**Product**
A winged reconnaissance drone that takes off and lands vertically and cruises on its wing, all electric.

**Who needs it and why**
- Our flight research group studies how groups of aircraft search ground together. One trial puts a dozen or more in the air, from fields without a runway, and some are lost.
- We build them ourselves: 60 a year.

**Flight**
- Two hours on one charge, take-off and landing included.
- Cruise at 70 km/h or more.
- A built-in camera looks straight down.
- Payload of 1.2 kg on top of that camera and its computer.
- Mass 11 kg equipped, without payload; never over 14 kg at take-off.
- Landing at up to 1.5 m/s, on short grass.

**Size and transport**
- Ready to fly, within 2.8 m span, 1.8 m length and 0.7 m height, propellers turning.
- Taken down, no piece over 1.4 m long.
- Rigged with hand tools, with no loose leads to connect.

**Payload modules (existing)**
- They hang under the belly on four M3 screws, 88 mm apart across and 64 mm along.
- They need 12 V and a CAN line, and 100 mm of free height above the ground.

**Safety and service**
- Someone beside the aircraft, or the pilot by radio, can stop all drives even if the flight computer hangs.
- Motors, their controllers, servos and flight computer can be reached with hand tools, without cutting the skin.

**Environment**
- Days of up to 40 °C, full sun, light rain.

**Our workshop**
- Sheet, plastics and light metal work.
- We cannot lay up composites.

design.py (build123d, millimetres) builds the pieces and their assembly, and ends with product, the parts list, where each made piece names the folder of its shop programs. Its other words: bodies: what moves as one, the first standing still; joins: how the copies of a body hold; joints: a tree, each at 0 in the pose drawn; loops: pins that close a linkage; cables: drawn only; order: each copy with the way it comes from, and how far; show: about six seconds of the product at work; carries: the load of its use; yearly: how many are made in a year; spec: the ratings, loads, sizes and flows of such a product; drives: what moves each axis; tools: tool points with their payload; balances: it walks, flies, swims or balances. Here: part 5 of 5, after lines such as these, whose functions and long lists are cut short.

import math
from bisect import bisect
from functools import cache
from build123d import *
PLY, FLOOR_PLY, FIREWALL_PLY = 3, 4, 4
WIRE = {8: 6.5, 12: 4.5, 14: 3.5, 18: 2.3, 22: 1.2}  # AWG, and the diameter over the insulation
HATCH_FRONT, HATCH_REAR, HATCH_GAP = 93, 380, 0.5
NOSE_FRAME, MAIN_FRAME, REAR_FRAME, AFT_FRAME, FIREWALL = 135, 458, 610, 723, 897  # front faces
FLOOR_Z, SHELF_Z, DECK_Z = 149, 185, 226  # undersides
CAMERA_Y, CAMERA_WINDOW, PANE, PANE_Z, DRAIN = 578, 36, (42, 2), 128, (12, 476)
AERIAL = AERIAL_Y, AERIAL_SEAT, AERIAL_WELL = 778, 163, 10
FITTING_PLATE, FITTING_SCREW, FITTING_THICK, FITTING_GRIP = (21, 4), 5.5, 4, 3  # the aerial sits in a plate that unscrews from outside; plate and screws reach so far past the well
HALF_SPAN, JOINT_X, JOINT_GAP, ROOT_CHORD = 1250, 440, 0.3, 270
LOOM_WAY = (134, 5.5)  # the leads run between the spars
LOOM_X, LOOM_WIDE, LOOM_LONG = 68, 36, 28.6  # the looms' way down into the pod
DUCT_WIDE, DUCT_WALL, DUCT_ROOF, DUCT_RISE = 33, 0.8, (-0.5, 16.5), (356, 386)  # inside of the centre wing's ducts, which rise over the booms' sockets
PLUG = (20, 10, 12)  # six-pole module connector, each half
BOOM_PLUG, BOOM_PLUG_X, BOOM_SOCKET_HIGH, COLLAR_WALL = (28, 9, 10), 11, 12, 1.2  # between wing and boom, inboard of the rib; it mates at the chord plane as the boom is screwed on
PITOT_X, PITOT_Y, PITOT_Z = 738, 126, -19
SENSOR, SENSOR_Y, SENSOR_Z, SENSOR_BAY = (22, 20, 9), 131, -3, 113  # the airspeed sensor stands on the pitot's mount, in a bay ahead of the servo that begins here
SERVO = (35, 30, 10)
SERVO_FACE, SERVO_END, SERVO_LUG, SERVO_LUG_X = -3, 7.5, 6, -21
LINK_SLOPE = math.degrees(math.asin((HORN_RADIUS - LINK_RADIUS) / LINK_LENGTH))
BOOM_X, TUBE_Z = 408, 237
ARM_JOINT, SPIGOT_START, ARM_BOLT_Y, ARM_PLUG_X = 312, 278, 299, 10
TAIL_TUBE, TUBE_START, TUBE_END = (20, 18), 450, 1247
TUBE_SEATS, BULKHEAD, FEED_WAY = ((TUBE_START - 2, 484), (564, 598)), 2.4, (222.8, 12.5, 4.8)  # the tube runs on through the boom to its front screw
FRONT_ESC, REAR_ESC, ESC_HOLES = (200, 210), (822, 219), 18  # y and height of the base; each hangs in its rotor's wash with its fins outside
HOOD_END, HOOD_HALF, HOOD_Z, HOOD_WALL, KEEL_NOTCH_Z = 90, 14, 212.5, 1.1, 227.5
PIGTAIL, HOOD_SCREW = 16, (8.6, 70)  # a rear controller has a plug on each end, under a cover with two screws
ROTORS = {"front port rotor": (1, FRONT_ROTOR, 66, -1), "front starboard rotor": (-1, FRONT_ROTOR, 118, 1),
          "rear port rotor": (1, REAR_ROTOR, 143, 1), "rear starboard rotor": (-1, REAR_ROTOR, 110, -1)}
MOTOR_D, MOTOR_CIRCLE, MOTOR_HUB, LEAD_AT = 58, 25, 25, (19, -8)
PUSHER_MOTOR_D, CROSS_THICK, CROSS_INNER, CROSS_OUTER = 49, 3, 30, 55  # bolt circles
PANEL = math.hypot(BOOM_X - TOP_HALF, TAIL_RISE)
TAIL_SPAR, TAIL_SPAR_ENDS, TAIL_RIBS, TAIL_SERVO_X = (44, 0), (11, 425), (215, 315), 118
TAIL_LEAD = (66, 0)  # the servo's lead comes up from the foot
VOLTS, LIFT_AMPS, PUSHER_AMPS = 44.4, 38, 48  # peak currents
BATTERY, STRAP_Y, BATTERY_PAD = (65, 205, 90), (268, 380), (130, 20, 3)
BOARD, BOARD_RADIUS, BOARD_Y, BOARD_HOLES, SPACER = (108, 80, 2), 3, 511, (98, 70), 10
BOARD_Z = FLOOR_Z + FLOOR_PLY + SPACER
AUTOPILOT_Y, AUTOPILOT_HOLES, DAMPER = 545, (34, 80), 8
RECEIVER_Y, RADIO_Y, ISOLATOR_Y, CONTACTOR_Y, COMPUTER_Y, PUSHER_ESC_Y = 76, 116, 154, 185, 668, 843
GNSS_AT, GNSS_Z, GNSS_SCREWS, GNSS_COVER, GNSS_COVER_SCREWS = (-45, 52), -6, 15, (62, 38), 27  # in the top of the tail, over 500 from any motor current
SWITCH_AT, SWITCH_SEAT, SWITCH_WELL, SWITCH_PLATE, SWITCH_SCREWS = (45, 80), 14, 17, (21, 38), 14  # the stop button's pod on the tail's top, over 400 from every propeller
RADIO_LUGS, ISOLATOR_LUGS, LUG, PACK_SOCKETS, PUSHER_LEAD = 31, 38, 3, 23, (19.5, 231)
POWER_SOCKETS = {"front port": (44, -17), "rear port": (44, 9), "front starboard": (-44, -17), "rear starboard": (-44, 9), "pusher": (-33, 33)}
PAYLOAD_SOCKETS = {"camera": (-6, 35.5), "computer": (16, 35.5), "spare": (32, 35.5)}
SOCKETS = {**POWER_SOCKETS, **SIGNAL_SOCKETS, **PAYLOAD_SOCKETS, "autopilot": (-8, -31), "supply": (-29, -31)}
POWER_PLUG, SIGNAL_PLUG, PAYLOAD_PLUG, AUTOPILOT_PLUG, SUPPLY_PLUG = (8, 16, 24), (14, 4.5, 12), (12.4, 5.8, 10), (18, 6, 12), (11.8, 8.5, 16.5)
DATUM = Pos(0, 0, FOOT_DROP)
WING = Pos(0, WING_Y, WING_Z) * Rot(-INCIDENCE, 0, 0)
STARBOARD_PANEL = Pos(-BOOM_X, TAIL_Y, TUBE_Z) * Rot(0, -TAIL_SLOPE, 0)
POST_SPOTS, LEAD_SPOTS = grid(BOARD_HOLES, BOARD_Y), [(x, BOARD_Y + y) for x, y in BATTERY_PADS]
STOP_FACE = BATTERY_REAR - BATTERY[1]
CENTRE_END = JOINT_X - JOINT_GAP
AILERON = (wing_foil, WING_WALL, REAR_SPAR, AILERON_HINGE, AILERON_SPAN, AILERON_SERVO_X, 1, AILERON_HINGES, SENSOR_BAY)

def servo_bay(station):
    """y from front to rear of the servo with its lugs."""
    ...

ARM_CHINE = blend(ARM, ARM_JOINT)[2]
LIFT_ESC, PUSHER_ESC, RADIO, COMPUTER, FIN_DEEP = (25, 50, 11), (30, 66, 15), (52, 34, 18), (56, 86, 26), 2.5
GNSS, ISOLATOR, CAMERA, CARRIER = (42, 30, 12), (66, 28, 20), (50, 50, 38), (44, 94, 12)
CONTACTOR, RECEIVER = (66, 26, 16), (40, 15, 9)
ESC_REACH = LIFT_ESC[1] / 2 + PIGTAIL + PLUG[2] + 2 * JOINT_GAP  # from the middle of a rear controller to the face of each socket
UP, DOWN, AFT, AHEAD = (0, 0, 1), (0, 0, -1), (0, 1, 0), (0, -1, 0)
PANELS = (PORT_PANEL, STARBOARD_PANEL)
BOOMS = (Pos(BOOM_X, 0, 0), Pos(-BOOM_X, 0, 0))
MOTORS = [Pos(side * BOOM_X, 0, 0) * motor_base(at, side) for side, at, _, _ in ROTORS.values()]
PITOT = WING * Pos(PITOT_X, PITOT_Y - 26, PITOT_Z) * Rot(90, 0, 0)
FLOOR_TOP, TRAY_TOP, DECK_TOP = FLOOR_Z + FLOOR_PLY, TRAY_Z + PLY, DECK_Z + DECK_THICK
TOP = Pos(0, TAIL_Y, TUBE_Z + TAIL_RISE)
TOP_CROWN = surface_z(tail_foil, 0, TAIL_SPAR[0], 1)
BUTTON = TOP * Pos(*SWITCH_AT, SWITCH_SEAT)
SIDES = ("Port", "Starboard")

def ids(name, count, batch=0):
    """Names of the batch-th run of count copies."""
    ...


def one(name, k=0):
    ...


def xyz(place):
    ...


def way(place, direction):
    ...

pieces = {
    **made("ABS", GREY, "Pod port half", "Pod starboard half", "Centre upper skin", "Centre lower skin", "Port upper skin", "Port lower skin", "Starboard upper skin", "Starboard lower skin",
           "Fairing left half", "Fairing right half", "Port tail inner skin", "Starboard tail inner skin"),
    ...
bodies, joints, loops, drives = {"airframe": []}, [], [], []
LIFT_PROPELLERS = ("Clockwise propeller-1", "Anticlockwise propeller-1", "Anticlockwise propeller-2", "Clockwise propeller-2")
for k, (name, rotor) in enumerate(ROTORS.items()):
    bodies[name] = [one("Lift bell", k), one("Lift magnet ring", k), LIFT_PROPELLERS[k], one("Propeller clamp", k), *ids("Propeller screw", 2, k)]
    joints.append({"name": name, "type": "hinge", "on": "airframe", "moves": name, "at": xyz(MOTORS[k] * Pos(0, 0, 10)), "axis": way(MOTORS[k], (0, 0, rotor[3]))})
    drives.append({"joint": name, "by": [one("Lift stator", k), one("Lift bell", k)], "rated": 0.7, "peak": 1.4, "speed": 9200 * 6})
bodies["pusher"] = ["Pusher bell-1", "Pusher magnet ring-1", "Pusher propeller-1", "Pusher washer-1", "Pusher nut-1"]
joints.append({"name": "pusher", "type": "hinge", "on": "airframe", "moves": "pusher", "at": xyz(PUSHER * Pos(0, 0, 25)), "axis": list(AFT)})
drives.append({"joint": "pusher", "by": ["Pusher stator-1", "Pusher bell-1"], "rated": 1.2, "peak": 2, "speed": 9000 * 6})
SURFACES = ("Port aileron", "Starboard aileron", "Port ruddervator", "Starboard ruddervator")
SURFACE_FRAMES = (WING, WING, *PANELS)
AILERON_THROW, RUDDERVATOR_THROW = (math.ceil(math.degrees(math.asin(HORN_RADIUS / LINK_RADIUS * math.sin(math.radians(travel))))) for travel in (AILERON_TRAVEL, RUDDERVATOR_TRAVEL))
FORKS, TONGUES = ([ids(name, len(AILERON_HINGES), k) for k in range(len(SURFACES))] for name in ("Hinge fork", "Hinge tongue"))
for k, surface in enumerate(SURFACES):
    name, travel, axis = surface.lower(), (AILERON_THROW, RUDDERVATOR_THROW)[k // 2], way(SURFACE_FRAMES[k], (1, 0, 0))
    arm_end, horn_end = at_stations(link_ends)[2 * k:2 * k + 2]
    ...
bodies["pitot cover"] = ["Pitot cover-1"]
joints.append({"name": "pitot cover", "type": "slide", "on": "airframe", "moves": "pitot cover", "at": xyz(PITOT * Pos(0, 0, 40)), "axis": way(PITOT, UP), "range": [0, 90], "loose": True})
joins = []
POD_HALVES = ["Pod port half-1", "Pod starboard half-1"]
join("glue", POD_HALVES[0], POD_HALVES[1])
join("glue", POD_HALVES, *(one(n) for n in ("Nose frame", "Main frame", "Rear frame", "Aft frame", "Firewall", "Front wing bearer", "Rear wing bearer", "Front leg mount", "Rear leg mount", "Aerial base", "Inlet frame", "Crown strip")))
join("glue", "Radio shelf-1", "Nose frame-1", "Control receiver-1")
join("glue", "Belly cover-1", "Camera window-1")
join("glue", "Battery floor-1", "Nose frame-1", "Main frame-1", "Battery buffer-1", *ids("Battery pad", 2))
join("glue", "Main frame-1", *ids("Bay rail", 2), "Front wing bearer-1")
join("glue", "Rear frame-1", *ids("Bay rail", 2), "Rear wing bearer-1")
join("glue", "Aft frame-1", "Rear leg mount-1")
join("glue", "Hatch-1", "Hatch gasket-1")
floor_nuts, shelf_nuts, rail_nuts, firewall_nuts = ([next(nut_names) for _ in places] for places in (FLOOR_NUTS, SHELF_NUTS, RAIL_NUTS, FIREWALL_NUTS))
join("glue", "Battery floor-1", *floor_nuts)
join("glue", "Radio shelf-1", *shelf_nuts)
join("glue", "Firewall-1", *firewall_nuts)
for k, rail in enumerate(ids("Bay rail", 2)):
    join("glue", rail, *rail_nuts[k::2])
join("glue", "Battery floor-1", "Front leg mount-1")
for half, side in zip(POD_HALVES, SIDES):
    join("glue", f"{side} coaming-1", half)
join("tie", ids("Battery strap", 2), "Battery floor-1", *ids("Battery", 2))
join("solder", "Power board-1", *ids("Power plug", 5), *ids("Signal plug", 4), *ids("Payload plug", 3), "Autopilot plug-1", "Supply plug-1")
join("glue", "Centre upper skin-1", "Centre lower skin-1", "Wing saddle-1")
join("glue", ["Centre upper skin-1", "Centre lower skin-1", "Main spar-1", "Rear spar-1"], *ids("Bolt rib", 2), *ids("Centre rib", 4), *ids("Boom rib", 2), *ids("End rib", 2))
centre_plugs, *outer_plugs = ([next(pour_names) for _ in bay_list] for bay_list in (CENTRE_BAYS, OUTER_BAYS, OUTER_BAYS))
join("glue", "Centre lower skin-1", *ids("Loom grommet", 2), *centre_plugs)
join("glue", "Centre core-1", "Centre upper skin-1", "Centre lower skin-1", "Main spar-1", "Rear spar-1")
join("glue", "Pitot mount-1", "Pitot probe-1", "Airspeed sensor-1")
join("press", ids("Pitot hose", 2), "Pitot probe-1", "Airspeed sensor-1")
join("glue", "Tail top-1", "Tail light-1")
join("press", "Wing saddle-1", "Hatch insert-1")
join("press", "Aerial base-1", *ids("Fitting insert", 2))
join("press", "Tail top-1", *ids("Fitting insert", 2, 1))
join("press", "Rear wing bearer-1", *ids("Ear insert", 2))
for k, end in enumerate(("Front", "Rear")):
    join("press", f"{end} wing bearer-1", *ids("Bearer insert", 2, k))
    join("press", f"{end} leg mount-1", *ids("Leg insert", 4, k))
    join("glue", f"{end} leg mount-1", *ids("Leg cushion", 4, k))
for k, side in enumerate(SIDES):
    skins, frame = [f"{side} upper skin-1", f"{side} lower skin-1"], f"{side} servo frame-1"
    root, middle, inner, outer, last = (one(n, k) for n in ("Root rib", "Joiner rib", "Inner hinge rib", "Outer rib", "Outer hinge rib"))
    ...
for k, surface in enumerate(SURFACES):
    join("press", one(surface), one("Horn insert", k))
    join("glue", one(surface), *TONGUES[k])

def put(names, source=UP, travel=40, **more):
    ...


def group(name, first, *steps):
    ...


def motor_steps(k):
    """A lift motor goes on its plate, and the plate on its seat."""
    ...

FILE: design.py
def servo_steps(k, cover, outward):
    """Flap with its hinges, servo, pushrod and cover of surface k. The ball studs are screwed in first and the sockets snapped on them; here they come as one."""
    frame = SURFACE_FRAMES[k]
    below, link = way(frame, DOWN), f"link {k + 1}"
    ends, rod = [[one("Link socket", n), one("Link ball", n)] for n in (2 * k, 2 * k + 1)], frame * Rot(-LINK_SLOPE, 0, 0)
    return [group(f"flap {k + 1}", one(SURFACES[k]), put(one("Horn insert", k), way(frame, (outward, 0, 0)), 10), *(put(hinge, way(frame, AHEAD), 25) for hinge in zip(FORKS[k], TONGUES[k]))),
            put(f"@flap {k + 1}", way(frame, AFT), 70),
            put([one("Servo", k), one("Servo arm", k)], below, 30), put(ids("Servo screw", 2, k), below, 20),
            group(link, one("Pushrod", k), put(one("Lock nut", 2 * k), way(rod, AHEAD), 10), put(one("Lock nut", 2 * k + 1), way(rod, AFT), 10),
                  put(ends[0], way(rod, AHEAD), 10), put(ends[1], way(rod, AFT), 10)),
            {"put": [f"@{link}"], "path": [way(frame, (4 * outward, 0, 0)), way(frame, (0, 0, -20))]},
            put(cover, below, 25), put(ids("Cover screw", 2, k), below, 15)]


WING_UP, WING_DOWN, WING_AFT = way(WING, UP), way(WING, DOWN), way(WING, AFT)
OUTBOARD, INBOARD = ((1, 0, 0), (-1, 0, 0)), ((-1, 0, 0), (1, 0, 0))
order = [
    {"put": ["Battery floor-1"]}, put("Main frame-1", AFT, 20), put("Nose frame-1", AHEAD, 20), put("Radio shelf-1", AHEAD, 20), put("Control receiver-1"),
    put([*ids("Battery pad", 2), "Battery buffer-1"]), put(ids("Bay rail", 2), AFT, 20), put("Rear frame-1", AFT, 20), put(floor_nuts + shelf_nuts, DOWN, 10), put(rail_nuts, UP, 10),
    put("Front leg mount-1", DOWN), put(["Front wing bearer-1", "Rear wing bearer-1"]), put(ids("Bearer insert", 4), WING_UP, 20), put(ids("Ear insert", 2), DOWN, 15),
    group("firewall", "Firewall-1", put(firewall_nuts, AHEAD, 10)),
    group("port shell", POD_HALVES[0], *(put(name, INBOARD[0], 100) for name in ("Aerial base-1", "Inlet frame-1", "Port coaming-1", "Aft frame-1", "Rear leg mount-1", "@firewall", "Crown strip-1"))),
    group("starboard shell", POD_HALVES[1], put("Starboard coaming-1", INBOARD[1], 100)),
    put("@port shell", OUTBOARD[0], 200), put("@starboard shell", OUTBOARD[1], 200),
    put(ids("Fitting insert", 2), DOWN, 20), put(ids("Leg insert", 8), DOWN, 15), put(ids("Leg cushion", 8), DOWN, 15), put(["Front legs-1", "Rear legs-1"], DOWN), put(ids("Leg screw", 8), DOWN, 20),
]
centre = [put("Main spar-1", OUTBOARD[0], 500), put("Rear spar-1", OUTBOARD[0], 500), put("Bolt rib-2", OUTBOARD[1], 420)]
for k in range(2):
    centre += [put(one("Centre rib", 2 * k), OUTBOARD[k], 300), put(one("Centre rib", 2 * k + 1), OUTBOARD[k], 170), put(one("Boom rib", k), OUTBOARD[k], 50),
               put([one("Boom insert", k), *ids("Rear boom insert", 2, k), one("Lock insert", k)], WING_DOWN, 25), put(one("End rib", k), OUTBOARD[k], 10), put(one("Module socket", k), OUTBOARD[k], 20),
               put(f"{SIDES[k]} loom duct-1", WING_DOWN), put(one("Boom socket", k), WING_DOWN, 30)]
# The looms are laid in their ducts and soldered to their sockets before a wing or tail panel is closed, and in a boom before its fairing is
centre += [put("Centre lower skin-1", WING_DOWN), put(ids("Loom grommet", 2), WING_DOWN, 10), put("Centre upper skin-1", WING_UP), {"put": ["Centre core-1"], "in_place": "poured"},
           put(centre_plugs, WING_DOWN, 10), put("Wing saddle-1", WING_UP, 60), put("Hatch insert-1")]
for k, side in enumerate(SIDES):
    centre += [
        group(f"{side} boom", one("Boom", k), put(one("Arm insert", 2 * k), UP, 15), put(one("Arm insert", 2 * k + 1), DOWN, 15),
              put([one("Module socket", 2 + k), one("Coding dowel", k)], AHEAD, 20), put(one("Tail tube", k), AFT, 220),
              put(one("Boom plug sleeve", k), WING_UP, 20), put(one("Boom plug", k), WING_UP, 20),
              put(one("Controller seat", k), AFT, 530), put(ids("Controller insert", 2, 2 + k), DOWN, 20), put(ids("Module socket", 2, 2 + k), DOWN, 20),
              put(f"{side} rear mount-1", AFT, 340), put(one("Fairing bush", k), AFT, 150), put(one("Fairing left half", k), OUTBOARD[0]), put(one("Fairing right half", k), OUTBOARD[1]),
              *({"put": [plug], "path": [[0, 7 * s, 0], [0, 0, -20]]} for plug, s in zip(ids("Module plug", 2, 2 + k), (1, -1))),
              put(one("Lift controller", 2 + k), DOWN, 20), put(ids("Controller screw", 2, 2 + k), DOWN, 20), put(one("Controller cover", k), DOWN, 25), put(ids("Controller cover screw", 2, k), DOWN, 15),
              put(one("Tail coupler", k), AFT, 50), put(one("Tail socket", k), AFT, 35), put(one("Lock ring", k), AFT, 20), *motor_steps(2 + k)),
        put(f"@{side} boom", WING_DOWN, 60), put([one("Boom washer", k), *ids("Rear boom washer", 2, k)], WING_DOWN, 50), put([one("Boom screw", k), *ids("Rear boom screw", 2, k)], WING_DOWN, 50)]
order += [group("centre wing", "Bolt rib-1", *centre), put("@centre wing", WING_UP, 120),
          put(ids("Wing bolt cap", 2) + ids("Bolt washer", 2), WING_UP), put(ids("Front wing bolt", 2) + ids("Rear wing bolt", 2), WING_UP, 70)]

pitot_steps = [group("pitot", "Pitot mount-1", put("Pitot probe-1", way(PITOT, UP), 30), put("Airspeed sensor-1", WING_UP, 15), put(ids("Pitot hose", 2), in_place="threaded")),
               put("@pitot", WING_DOWN), put(ids("Pitot screw", 2), WING_DOWN, 30)]
tail = [put("Tail light-1"), group("receiver", "Receiver cover-1", put("Satellite receiver-1"), put(ids("Receiver screw", 2), DOWN, 15)),
        put("@receiver", DOWN, 25), put(ids("Receiver cover screw", 2), DOWN, 15), put(ids("Fitting insert", 2, 1), UP, 15),
        group("switch", "Switch plate-1", put("Arming switch-1", UP, 25), put("Switch nut-1", DOWN, 16)),
        put("@switch", UP, 35), put(ids("Fitting screw", 2, 1), UP, 20)]
for k, side in enumerate(SIDES):
    out, panel, sign = OUTBOARD[k], PANELS[k], (1, -1)[k]
    order += [
        group(f"{side} arm", f"{side} front arm-1", put(one("Plug sleeve", k), AFT, 50), put(one("Module plug", 2 + k), AFT, 60), put(ids("Tray insert", 2, k), DOWN, 15), *motor_steps(k),
              put(ids("Controller insert", 2, k), DOWN, 20), put(one("Lift controller", k), DOWN, 20), put(ids("Controller screw", 2, k), DOWN, 20),
              put(one("Controller tray", k), DOWN), put(ids("Tray screw", 2, k), DOWN, 20)),
        put(f"@{side} arm", AHEAD, 60), put(one("Arm screw", 2 * k), UP, 20), put(one("Arm screw", 2 * k + 1), DOWN, 20),
        group(f"{side} wing", one("Root rib", k), put([one("Lock tongue", k), one("Module plug", k)], out, 60), put(one("Lead duct", k), out, 15), put([one("Wing joiner", k), one("Outer spar", k)], out, 170),
              put(one("Joiner rib", k), out, 480), put(one("Inner hinge rib", k), out, 380), put(f"{side} servo frame-1", out, 310), put(one("Outer rib", k), out, 150),
              put(one("Aileron web", k), WING_AFT), put(one("Outer hinge rib", k), out, 10), put([one("Joiner nose", k), one("Spar nose", k)], INBOARD[k], 15),
              put(f"{side} upper skin-1", WING_UP), put(f"{side} lower skin-1", WING_DOWN), {"put": [f"{side} core-1"], "in_place": "poured"}, put(outer_plugs[k], WING_DOWN, 10),
              *servo_steps(k, f"{side} servo cover-1", sign), *(pitot_steps if k == 0 else [])),
        put(f"@{side} wing", out, 180), put(one("Thumb screw", k), WING_UP, 30)]
    rising, falling = way(panel, (-sign, 0, 0)), way(panel, (sign, 0, 0))
    tail += [
        group(f"{side} stub", one("Tail stub", k), put(one("Tail plug", k), AHEAD, 25), put(one("Ring nut", k), AFT, 80)),
        group(f"{side} tail panel", f"{side} tail foot-1", put(f"@{side} stub", AHEAD, 50), put(one("Tail spar", k), rising, 30),
              put(f"{side} tail servo frame-1", rising, 370), put(one("Tail rib", 2 * k), rising, 220), put(one("Tail rib", 2 * k + 1), rising, 120), put(one("Tail web", k), AFT, 60)),
        put(f"@{side} tail panel", falling, 30), put(one("Tail outer skin", k), way(panel, UP)), put(f"{side} tail inner skin-1", way(panel, DOWN), 25),
        {"put": [one("Tail core", k)], "in_place": "poured"}, *servo_steps(2 + k, f"{side} tail servo cover-1", -sign)]
order += [
    group("tail", "Tail top-1", *tail), put("@tail", AFT, 40),
    # All equipment goes into the finished airframe, and comes out the same way: by the belly, the tail end and the hatch
    group("aerial", "Aerial plate-1", put("Aerial-1", DOWN, 20), put("Aerial nut-1", UP, 15)),
    put("@aerial", DOWN, 30), put(ids("Fitting screw", 2), DOWN, 20),
    group("computer", "Computer tray-1", put("Image computer-1"), put(ids("Deck screw", 4), DOWN, 15)),
    {"put": ["@computer"], "path": [[0, -126.5, 0], [0, 0, -125]]}, put(ids("Ear screw", 2), DOWN, 90),
    group("avionics", "Autopilot-1", put(ids("Damper", 4), DOWN, 15), put("Avionics tray-1", DOWN), put(ids("Damper screw", 4), DOWN, 15), put(ids("Lead grommet", 2), UP, 10)),
    group("stack", "Payload plate-1", put(ids("Spacer screw", 4), UP, 15), put(ids("Bay spacer", 4), DOWN, 15), put(ids("Board spacer", 4)), put("Camera-1"), put(ids("Payload screw", 8), DOWN, 15),
          put("Power board-1"), put([*ids("Power plug", 5), *ids("Signal plug", 4), *ids("Payload plug", 3), "Autopilot plug-1", "Supply plug-1"]), put(ids("Tray post", 4)), put("@avionics"), put(ids("Post screw", 4))),
    put("@stack", DOWN, 135), put(ids("Rail washer", 4), DOWN), put(ids("Rail screw", 4), DOWN),
    group("belly cover", "Belly cover-1", put("Camera window-1")), put("@belly cover", DOWN, 60), put(ids("Bay screw", 4), DOWN, 30),
    group("aft deck", "Aft deck-1", put("Pusher controller-1"), put(ids("Deck screw", 6)[4:], DOWN, 15)),
    group("pusher motor", "Cross mount-1", put(["Pusher stator-1", "Pusher bell-1", "Pusher magnet ring-1"], AFT), put(ids("Pusher screw", 2), AHEAD, 15),
          put("@aft deck", AHEAD, 20), put(ids("Long pusher screw", 2), AHEAD, 15)),
    put("@pusher motor", AFT, 110), put(ids("Firewall screw", 4), AFT, 70), put("Motor cowl-1", AFT, 100), put(ids("Cowl screw", 2), AFT, 70),
    {"put": ["Data radio-1"], "path": [[0, 0, 8], [0, 45, 10], [0, 0, 90]]}, put(["Isolator-1", "Contactor-1"], UP, 140), put(ids("Lug screw", 6), UP, 130),
    *({"put": [pack], "turn": {"at": xyz(Pos(0, 412, 264)), "axis": [-1, 0, 0], "angle": 30}, "path": [[0, -95, 55], [0, 0, 130]]} for pack in ids("Battery", 2)),
    {"put": ["Battery stop-1"], "path": [[0, 0, 18], [0, -13, 0], [0, 0, 130]]}, put(one("Thumb screw", 2), UP, 140), put(ids("Battery strap", 2), in_place="threaded"),
    group("hatch", "Hatch-1", {"put": ["Hatch gasket-1"], "in_place": "wound"}),
    {"put": ["@hatch"], "turn": {"at": xyz(Pos(0, HATCH_FRONT + 2, 247)), "axis": [1, 0, 0], "angle": 7}, "path": [[0, 12, 8], [0, 0, 80]]}, put("Hatch screw-1"),
    *(put(names, way(motor, UP)) for k, motor in enumerate(MOTORS) for names in (LIFT_PROPELLERS[k], one("Propeller clamp", k), ids("Propeller screw", 2, k))),
    put("Pusher propeller-1", AFT), put("Pusher washer-1", AFT, 20), put("Pusher nut-1", AFT, 20), put("Pitot cover-1", way(PITOT, UP), 90),
]


# ---- Wiring
# Rails
#   motors, 44.4 V: 55 A in hover, 103 A in transition, 180 A at full thrust of all five, 200 A at their peaks, these two for seconds
#     two 6S packs in series > isolator (anti-spark key, 200 A fuse) > contactor with current sensor > two 8 AWG leads > planes of the power board, rated 205 A
#   avionics, 44.4 V 2 A: one 18 AWG lead from the isolator's 5 A tap, ahead of main fuse and contactor; the motor rail backs it up through a fuse and a diode
#     the 8 AWG minus lead is the only return, so no thin lead shares the motors' current: the current sensor's return has a 200 mA fuse, and the throttle inputs are isolated
#   from this, converters on the board: 7.4 V 5 A (servos), 12 V 4 A (camera, computer, radio, payload), 5 V 3 A (autopilot and control receiver alone),
#     5.2 V 2 A for airspeed sensor, satellite receiver and tail light; through a diode this backs up the autopilot, with 4.85 V, and then gives 0.94 A in all
#   each outlet has its own fuse: 3 A wire fuses on 12 V, resettable ones elsewhere; those of the three 5 V loads hold 500 mA, and 350 at 60 C
# Loads
#   lift motors, 33 A at full thrust, 38 A peak: three 14 AWG phase leads from their 60 A controllers; 14 AWG feed and throttle lead from an XT60 and a header of the board,
#     over the boom's plug; then the front ones over the arm's plug, and the rear ones over a plug at each end of the controller, all on two poles a lead
#   pusher, 48 A peak: three 14 AWG phase leads from its 115 A controller; 12 AWG feed and throttle lead from the board
#   aileron servos, 1.2 A peak each: three cores of 22 AWG from the board over the wing's plug; on the port side a sensor lead takes 5 V and CAN to the airspeed sensor, 40 mA
#   ruddervator servos: 22 AWG from the board over the boom's plug, through the tail tubes and over their plugs
#   satellite receiver, 100 mA: a sensor lead (5 V, CAN) in the port tail loom; tail light, 100 mA and 300 in a flash: one core in the starboard one,
#     in a sleeve with the stop button's pair; it returns over the servo's minus, so that six poles do
#   autopilot: 5 V, current and voltage sense, CAN and nine pulse outputs on one lead to the board; control receiver and computer each on a serial lead
#   camera and computer: 12 V from the board, video on a lead between them; radio: 12 V and network from the computer, coax to the aerial; one 12 V and CAN socket is free for a payload
# Stop: the latching button on the tail's top and the control receiver's switch output each open the contactor, past the autopilot, and so cut all five drives.
#   The button's pair leaves the tail loom beside the board's plug and runs on to the contactor; a break in it, or a tail taken off, opens the contactor too.
#   The button stays pressed while key and hatch are handled. A lost link leaves the drives on, for the autopilot to land. The motors have no brakes or encoders.
# A sleeved lead is drawn as one cable, and all without the units' own plugs
# The leads of the stack, the sliding trays, the stop button, the aerial and the pitot's hatch are drawn without their service loops of 60 to 220
def lead(d, finish, *corners, stiffest=0):
    """A cable along straight runs, with the corners rounded to suit it, or the stiffest core beside it."""
    points = [Vector(p) for p in corners]
    runs = [b - a for a, b in zip(points, points[1:])]
    ways = [r.normalized() for r in runs]
    wanted = [0, *(3.3 * max(d, stiffest) * math.tan(math.radians(a.get_angle(b)) / 2) + 1 for a, b in zip(ways, ways[1:])), 0]
    share = [min(1, (r.length - 0.2) / max(a + b, 1)) for r, a, b in zip(runs, wanted, wanted[1:])]
    marks = [(points[0], ways[0])]
    for k in range(1, len(runs)):
        back = wanted[k] * min(share[k - 1], share[k])
        marks += [(points[k] - ways[k - 1] * back, ways[k - 1]), (points[k] + ways[k] * back, ways[k])]
    marks.append((points[-1], ways[-1]))
    kept = [m for m, after in zip(marks, marks[1:]) if m is marks[0] or (after[0] - m[0]).length > 1] + marks[-1:]
    kept = [m for k, m in enumerate(kept) if k != 1 or len(kept) == 2 or (m[0] - kept[0][0]).length > 1]
    return {"d": d, "finish": finish, "through": [["airframe", [round(v, 2) for v in p + DATUM.position], [round(v, 4) for v in w]] for p, w in kept]}


def loom(cores, *stations):
    """Cores (diameter, colour) side by side. A station is a corner, or a corner and the direction in which the cores lie there; the first is of that kind."""
    points = [Vector(s[0] if isinstance(s, list) else s) for s in stations]
    ways = [(b - a).normalized() for a, b in zip(points, points[1:])]
    shifts, side = [], None
    for station, a, b in zip(stations, [ways[0], *ways], [*ways, ways[-1]]):
        side = Vector(station[1]) if isinstance(station, list) else side
        side = (side - a * side.dot(a)).normalized()
        lean = side.dot(b) / (1 + a.dot(b))
        shifts.append(side - a * lean)
        side -= (a + b) * lean
    widths = [d + 0.1 for d, _ in cores]
    offsets = [sum(widths[:k]) + (width - sum(widths)) / 2 for k, width in enumerate(widths)]
    return [lead(d, colour, *(p + shift * offset for p, shift in zip(points, shifts)), stiffest=max(widths)) for (d, colour), offset in zip(cores, offsets)]


def at(frame, *point):
    return (frame * Pos(*point)).position

def from_board(name, rise=10):
    """Top of a plug on the power board, and a point above it."""
    x, y = SOCKETS[name]
    plug = POWER_PLUG if name in POWER_SOCKETS else PAYLOAD_PLUG if name in PAYLOAD_SOCKETS else SUPPLY_PLUG if name == "supply" else SIGNAL_PLUG
    top = BOARD_TOP + plug[2]
    return (x, BOARD_Y + y, top), (x, BOARD_Y + y, top + rise)


RED, DARK, SIGNAL, PORT = "red rubber", "black rubber", "orange rubber", (1, 0, 0)
PACK_LEADS, LIGHT_LEAD = ([(WIRE[gauge], RED), (WIRE[gauge], DARK)] for gauge in (8, 22))
LIFT_FEED, PUSHER_FEED = ([(WIRE[gauge], RED), (WIRE[gauge], DARK), (1.6, SIGNAL)] for gauge in (14, 12))
PHASES, PHASE_BUNDLE = [(WIRE[14], DARK)] * 3, 7.5
SERVO_LEAD, SENSOR_LEAD, STOP_LEAD = [(WIRE[22], colour) for colour in (DARK, RED, SIGNAL)], (2, SIGNAL), (1.6, SIGNAL)
BOARD_TOP = BOARD_Z + BOARD[2]
(PLUS_X, PLUS_Y), (MINUS_X, MINUS_Y) = LEAD_SPOTS
CARRIER_FRONT, CARRIER_REAR, COMPUTER_FRONT = AUTOPILOT_Y - CARRIER[1] / 2, AUTOPILOT_Y + CARRIER[1] / 2, COMPUTER_Y - COMPUTER[1] / 2
RADIO_REAR, CONTACTOR_TOP, ISOLATOR_END = RADIO_Y + RADIO[1] / 2, FLOOR_TOP + CONTACTOR[2], ISOLATOR[0] / 2
INNER_LANE, OUTER_LANE, LANE_Z = BATTERY[0] + 5.5, BATTERY[0] + 12.5, 225.5  # beside the packs
cables = [
    *(c for x in (PACK_SOCKETS, -PACK_SOCKETS) for c in loom(PACK_LEADS, [(x, STOP_FACE, 236), PORT], (x, ISOLATOR_Y, 236), (x, ISOLATOR_Y, FLOOR_TOP + ISOLATOR[2] + 12))),
    lead(WIRE[8], RED, (0, ISOLATOR_Y + ISOLATOR[1] / 2, 161), (0, CONTACTOR_Y - CONTACTOR[1] / 2, 161)),
    lead(WIRE[8], RED, (24, CONTACTOR_Y, CONTACTOR_TOP), (24, CONTACTOR_Y, 206), (OUTER_LANE, 205, LANE_Z), (OUTER_LANE, PLUS_Y, LANE_Z), (PLUS_X, PLUS_Y, LANE_Z + 1), (PLUS_X, PLUS_Y, BOARD_TOP)),
    lead(WIRE[8], DARK, (ISOLATOR_END, ISOLATOR_Y, 167), (54, ISOLATOR_Y, 167), (INNER_LANE, 212, 190), (INNER_LANE, 320, LANE_Z), (INNER_LANE, MINUS_Y, LANE_Z), (MINUS_X, MINUS_Y, LANE_Z), (MINUS_X, MINUS_Y, BOARD_TOP)),
    lead(WIRE[18], RED, (-ISOLATOR_END, ISOLATOR_Y, 167), (-52, ISOLATOR_Y, 167), (-INNER_LANE - 1, 214, 192), (-INNER_LANE - 1, 446, 192), (SOCKETS["supply"][0], 446, 192), *reversed(from_board("supply", 10.5))),
    lead(2, SIGNAL, (-CONTACTOR[0] / 2, CONTACTOR_Y, 164), (-46, CONTACTOR_Y, 164), (-INNER_LANE + 2, 222, 188), (-INNER_LANE + 2, 442, 188), (-24.8, 442, 188), (-24.8, 480, 189), (-24.8, 480, BOARD_TOP + SUPPLY_PLUG[2])),
    lead(*STOP_LEAD, (-28, CONTACTOR_Y, CONTACTOR_TOP), (-28, CONTACTOR_Y, 206), (-OUTER_LANE, 205, LANE_Z), (-OUTER_LANE, 260, LANE_Z), (-OUTER_LANE, 430, 191), (-OUTER_LANE, 480, 191),
         (-48, BOARD_Y + 22, 188), (-48, BOARD_Y + 22, BOARD_TOP + SIGNAL_PLUG[2])),
    lead(2, SIGNAL, (RECEIVER[0] / 2, RECEIVER_Y, 193), (34, RECEIVER_Y, 193), (40, 120, 204), (38, 170, 200), (8, CONTACTOR_Y, 186), (8, CONTACTOR_Y, CONTACTOR_TOP)),
    lead(2.5, SIGNAL, (-RECEIVER[0] / 2, RECEIVER_Y, 193), (-34, RECEIVER_Y, 193), (-54, 135, 204), (-INNER_LANE, 216, 216), (-INNER_LANE, 484, 216), (-18, 484, 216), (-18, CARRIER_FRONT, 216)),
    *loom(PUSHER_FEED, [from_board("pusher")[0], PORT], from_board("pusher", 33)[1], (-48, 585, 222), [(-48, 625, 222), PORT], (-44, 735, 220), (-5, 785, 235), [(-5, PUSHER_ESC_Y - PUSHER_ESC[1] / 2, 235), PORT]),
    lead(PHASE_BUNDLE, DARK, (11, PUSHER_ESC_Y + PUSHER_ESC[1] / 2, 234), (PUSHER_LEAD[0], FIREWALL - 6, PUSHER_LEAD[1]), (PUSHER_LEAD[0], FIREWALL + FIREWALL_PLY + CROSS_THICK, PUSHER_LEAD[1])),
    lead(4, SIGNAL, *from_board("autopilot", 40), (SOCKETS["autopilot"][0], CARRIER_FRONT, 217)),
    lead(2.5, SIGNAL, *from_board("camera", 10), (-10, CAMERA_Y - CAMERA[1] / 2, 186)),
    lead(3, SIGNAL, *from_board("computer", 16), (31, 556, 195), (31, 580, 195), (28, 592, 211), (18, 604, 211), (18, COMPUTER_FRONT, 211)),
    lead(3, DARK, (-CAMERA[0] / 2, 582, 180), (-36, 582, 180), (-34, 586, 207), (-20, 602, 208), (-20, COMPUTER_FRONT, 208)),
    lead(3, SIGNAL, (6, CARRIER_REAR, 217), (6, COMPUTER_FRONT, 217)),
    lead(3, SIGNAL, (-10, RADIO_REAR, 196), (-10, 142, 197), (-50, 142, 195), (-OUTER_LANE, 205, 192), (-OUTER_LANE, 260, 184), (-OUTER_LANE, 480, 184), (-68, 548, 190), (-40, 580, 214), (-10, 604, 215), (-10, COMPUTER_FRONT, 215)),
    lead(2.5, DARK, (-RADIO[0] / 2, 127, 196), (-48, 127, 198), (-58, 150, 192), (-OUTER_LANE, 222, 178), (-OUTER_LANE, 480, 178), (-68, 560, 180), (-56, 612, 182), (-24, 724, 183), (0, AERIAL_Y, 188), (0, AERIAL_Y, AERIAL_SEAT + 10)),
]
for k, (side, s) in enumerate((("port", 1), ("starboard", -1))):
    panel, inboard = PANELS[k], -s
    tail_loom = SERVO_LEAD + [SENSOR_LEAD]  # to starboard, the sleeved lead is that of tail light and stop button
    aileron_loom = tail_loom if side == "port" else SERVO_LEAD

    def through_wing(socket, lane, low, high, rise_x=LOOM_X - 4):
        """Up from the board into the wing, along its duct, and up to the boom's socket."""
        top, above = from_board(socket, 14)
        corners = ((rise_x, low), (DUCT_RISE[0] + 4, low), (DUCT_RISE[1] - 2, high), (BOOM_X - BOOM_PLUG_X - BOOM_PLUG[1] / 2, high))
        return [top, AFT], above, at(WING, s * (rise_x - 2), lane, -26), *([at(WING, s * u, lane, z), WING_AFT] for u, z in corners)

    def boom(*point):
        return at(BOOMS[k], *point)

    def from_wing(lane):
        """Down from the boom's plug, beside the tail tube."""
        top = at(WING, s * (BOOM_X - 13.5), lane, -2 * JOINT_GAP - BOOM_PLUG[2])
        return [top, AFT], (top.X, top.Y, TUBE_Z - 11)

    plug_back, under_tube, (esc_y, esc_z), esc_end = JOINT_X + JOINT_GAP + PLUG[2], TUBE_Z - 12.1, REAR_ESC, LIFT_ESC[1] / 2
    cables += [
        *loom(LIFT_FEED, *through_wing(f"front {side}", 125.6, -4.5, 8.5)),
        *loom(LIFT_FEED, *through_wing(f"rear {side}", 134.6, -4.4, 8.5)),
        *loom(tail_loom, *through_wing(f"{side} tail", 143, -3.6, 8.5)),
        *loom(aileron_loom, *through_wing(f"{side} aileron", 130, -1.6, 14.8, LOOM_X - 9), *(at(WING, s * u, y, z) for u, y, z in ((BOOM_X + 5, 130, 14.8), (CENTRE_END - PLUG[2], 132, LOOM_WAY[1])))),
        *loom(LIFT_FEED, *from_wing(126), boom(8 * inboard, 488, 218.5), [boom(8 * inboard, 446, 218.5), DOWN], boom(12 * inboard, 434, 220), boom(12 * inboard, 400, 222),
              boom(ARM_PLUG_X, 335, ARM_CHINE), boom(ARM_PLUG_X, SPIGOT_START + PLUG[2], ARM_CHINE)),
        *loom(LIFT_FEED, [boom(ARM_PLUG_X, SPIGOT_START - PLUG[2] - 2 * JOINT_GAP, ARM_CHINE), PORT], boom(ARM_PLUG_X, 256, ARM_CHINE), boom(9, 238, 206.5), boom(8, FRONT_ESC[0] + esc_end, 206.5)),
        *loom(PHASES, [boom(3, FRONT_ESC[0] - esc_end, 206), PORT], boom(4, 152, 206), [boom(LEAD_AT[0] - 2, 134, 227), AFT], [at(MOTORS[k], LEAD_AT[0], -12, 0), AFT]),
        *loom(LIFT_FEED, *from_wing(142), boom(3 * inboard, 548, 222.6), [boom(0, 560, FEED_WAY[0]), (inboard, 0, 0)], boom(0, 600, FEED_WAY[0]), boom(0, 640, under_tube),
              boom(0, esc_y - HOOD_END + 4, under_tube), boom(0, esc_y - HOOD_SCREW[1] - 2, esc_z + 2), boom(0, esc_y - ESC_REACH - PLUG[2], esc_z + 2)),
        *(c for cores, v in ((LIFT_FEED, -1), (PHASES, 1)) for c in loom(cores, [boom(0, esc_y + v * esc_end, esc_z - 3), PORT], boom(0, esc_y + v * (esc_end + PIGTAIL), esc_z - 1))),
        *loom(PHASES, [boom(0, esc_y + ESC_REACH + PLUG[2], esc_z + 2), PORT], boom(0, 894, esc_z + 2), [boom(9.5, 907, 228), (1, 0, 1)], [boom(16, 921, TUBE_Z - 2), UP], boom(LEAD_AT[0], 954, TUBE_Z - 2),
              at(MOTORS[2 + k], LEAD_AT[0], -12, 0)),
        *loom(tail_loom, *from_wing(134), boom(4 * inboard, 514, 220), boom(-8 * inboard, 495, 219), boom(-8 * inboard, 438, 218), boom(0, 438, TUBE_Z), boom(0, TUBE_END - 7, TUBE_Z)),
        *loom(SERVO_LEAD, [at(WING, s * plug_back, 135.1, LOOM_WAY[1]), WING_AFT],
              *(at(WING, s * u, y, z) for u, y, z in ((721, 135.1, LOOM_WAY[1]), (726, 151, 12.2), (726, 169, 12.2), (726, servo_bay(AILERON)[0] + SERVO_LUG, 6)))),
        *loom(SERVO_LEAD, [at(panel, s * 2, -37, 0), way(panel, UP)], *(at(panel, -s * u, *TAIL_LEAD) for u in (-2, TAIL_SERVO_X + SERVO_FACE - SERVO[0]))),
    ]


def up_the_spar(k, z):
    """From the port (0) or starboard (1) tail plug into the top of the tail."""
    s = (1, -1)[k]
    return [*(at(PANELS[k], -s * u, y, z) for u, y in ((2, -37), (2, TAIL_SPAR[0]), (PANEL, TAIL_SPAR[0]))), at(TOP, s * 20, TAIL_SPAR[0], z)]


light_start, *light_way = up_the_spar(1, 2)
cables += [
    lead(*SENSOR_LEAD, *(at(WING, *p) for p in ((JOINT_X + JOINT_GAP + PLUG[2], 132, LOOM_WAY[1]), (716, 132, LOOM_WAY[1]), (PITOT_X - SENSOR[0] / 2, SENSOR_Y, SENSOR_Z + 6)))),
    lead(*SENSOR_LEAD, *up_the_spar(0, -0.8), at(TOP, 0, 60, -0.8), at(TOP, GNSS_AT[0] + GNSS[0] / 2, 60, -0.8)),
    lead(*STOP_LEAD, *up_the_spar(1, -1.4)[:-1], at(TOP, -84, TAIL_SPAR[0], -1.4), at(TOP, -66, SWITCH_AT[1], -5.5), at(TOP, *SWITCH_AT, -5.5), at(BUTTON, 0, 0, FITTING_GRIP - 16)),
    *loom(LIGHT_LEAD, [light_start, way(STARBOARD_PANEL, UP)], *light_way[:-1], at(TOP, -80, TAIL_SPAR[0], 2), at(TOP, -68, 31, 2), at(TOP, -16, 31, 0), at(TOP, -4, TAIL_SPAR[0] - 1, 0), at(TOP, 0, TAIL_SPAR[0], TOP_CROWN - 4)),
]


def spin(lift, pusher=0):
    return {**{name: lift for name in ROTORS}, "pusher": pusher}


def steer(roll, port_tail, starboard_tail):
    return dict(zip((f"{s.lower()} servo" for s in SURFACES), (roll, -roll, port_tail, starboard_tail)))


product = {
    "name": "Twin-boom VTOL reconnaissance UAV",
    "yearly": 60,
    "pieces": pieces, "bodies": bodies, "joins": joins, "joints": joints, "loops": loops, "drives": drives, "cables": cables, "order": order,
    "balances": True,
    "tools": [{"on": "Payload plate-1", "at": xyz(Pos(0, CAMERA_Y, FLOOR_Z)), "payload_kg": 1.2}],
    "carries": [{"on": ["Payload plate-1"], "newtons": 25}],
    "show": [
        {"move": {"pitot cover": 90, **steer(AILERON_THROW, RUDDERVATOR_THROW, RUDDERVATOR_THROW)}, "seconds": 0.6},
        {"move": steer(-AILERON_THROW, -RUDDERVATOR_THROW, -RUDDERVATOR_THROW), "seconds": 0.8},
        {"move": {**steer(0, 0, 0), **spin(1080)}, "seconds": 1.2, "steady": True},
        {"move": spin(2160, 1080), "seconds": 1.2, "steady": True},
        {"move": {**spin(2160, 2160), **steer(AILERON_THROW, RUDDERVATOR_THROW, -RUDDERVATOR_THROW)}, "seconds": 1.2, "steady": True},
        {"move": {**spin(3240, 2520), **steer(0, 0, 0)}, "seconds": 1.2, "steady": True},
    ],
    "spec": {"size": [2 * HALF_SPAN, 1500, 570], "grams": 11000, "volts": VOLTS, "watts": 450, "run_hours": 2,
             "loads": [*({"on": one("Lift stator", k), "newtons": 58, "way": way(MOTORS[k], UP)} for k in (0, 2)), {"on": "Pusher stator-1", "newtons": 56, "way": list(AHEAD)}]},
}
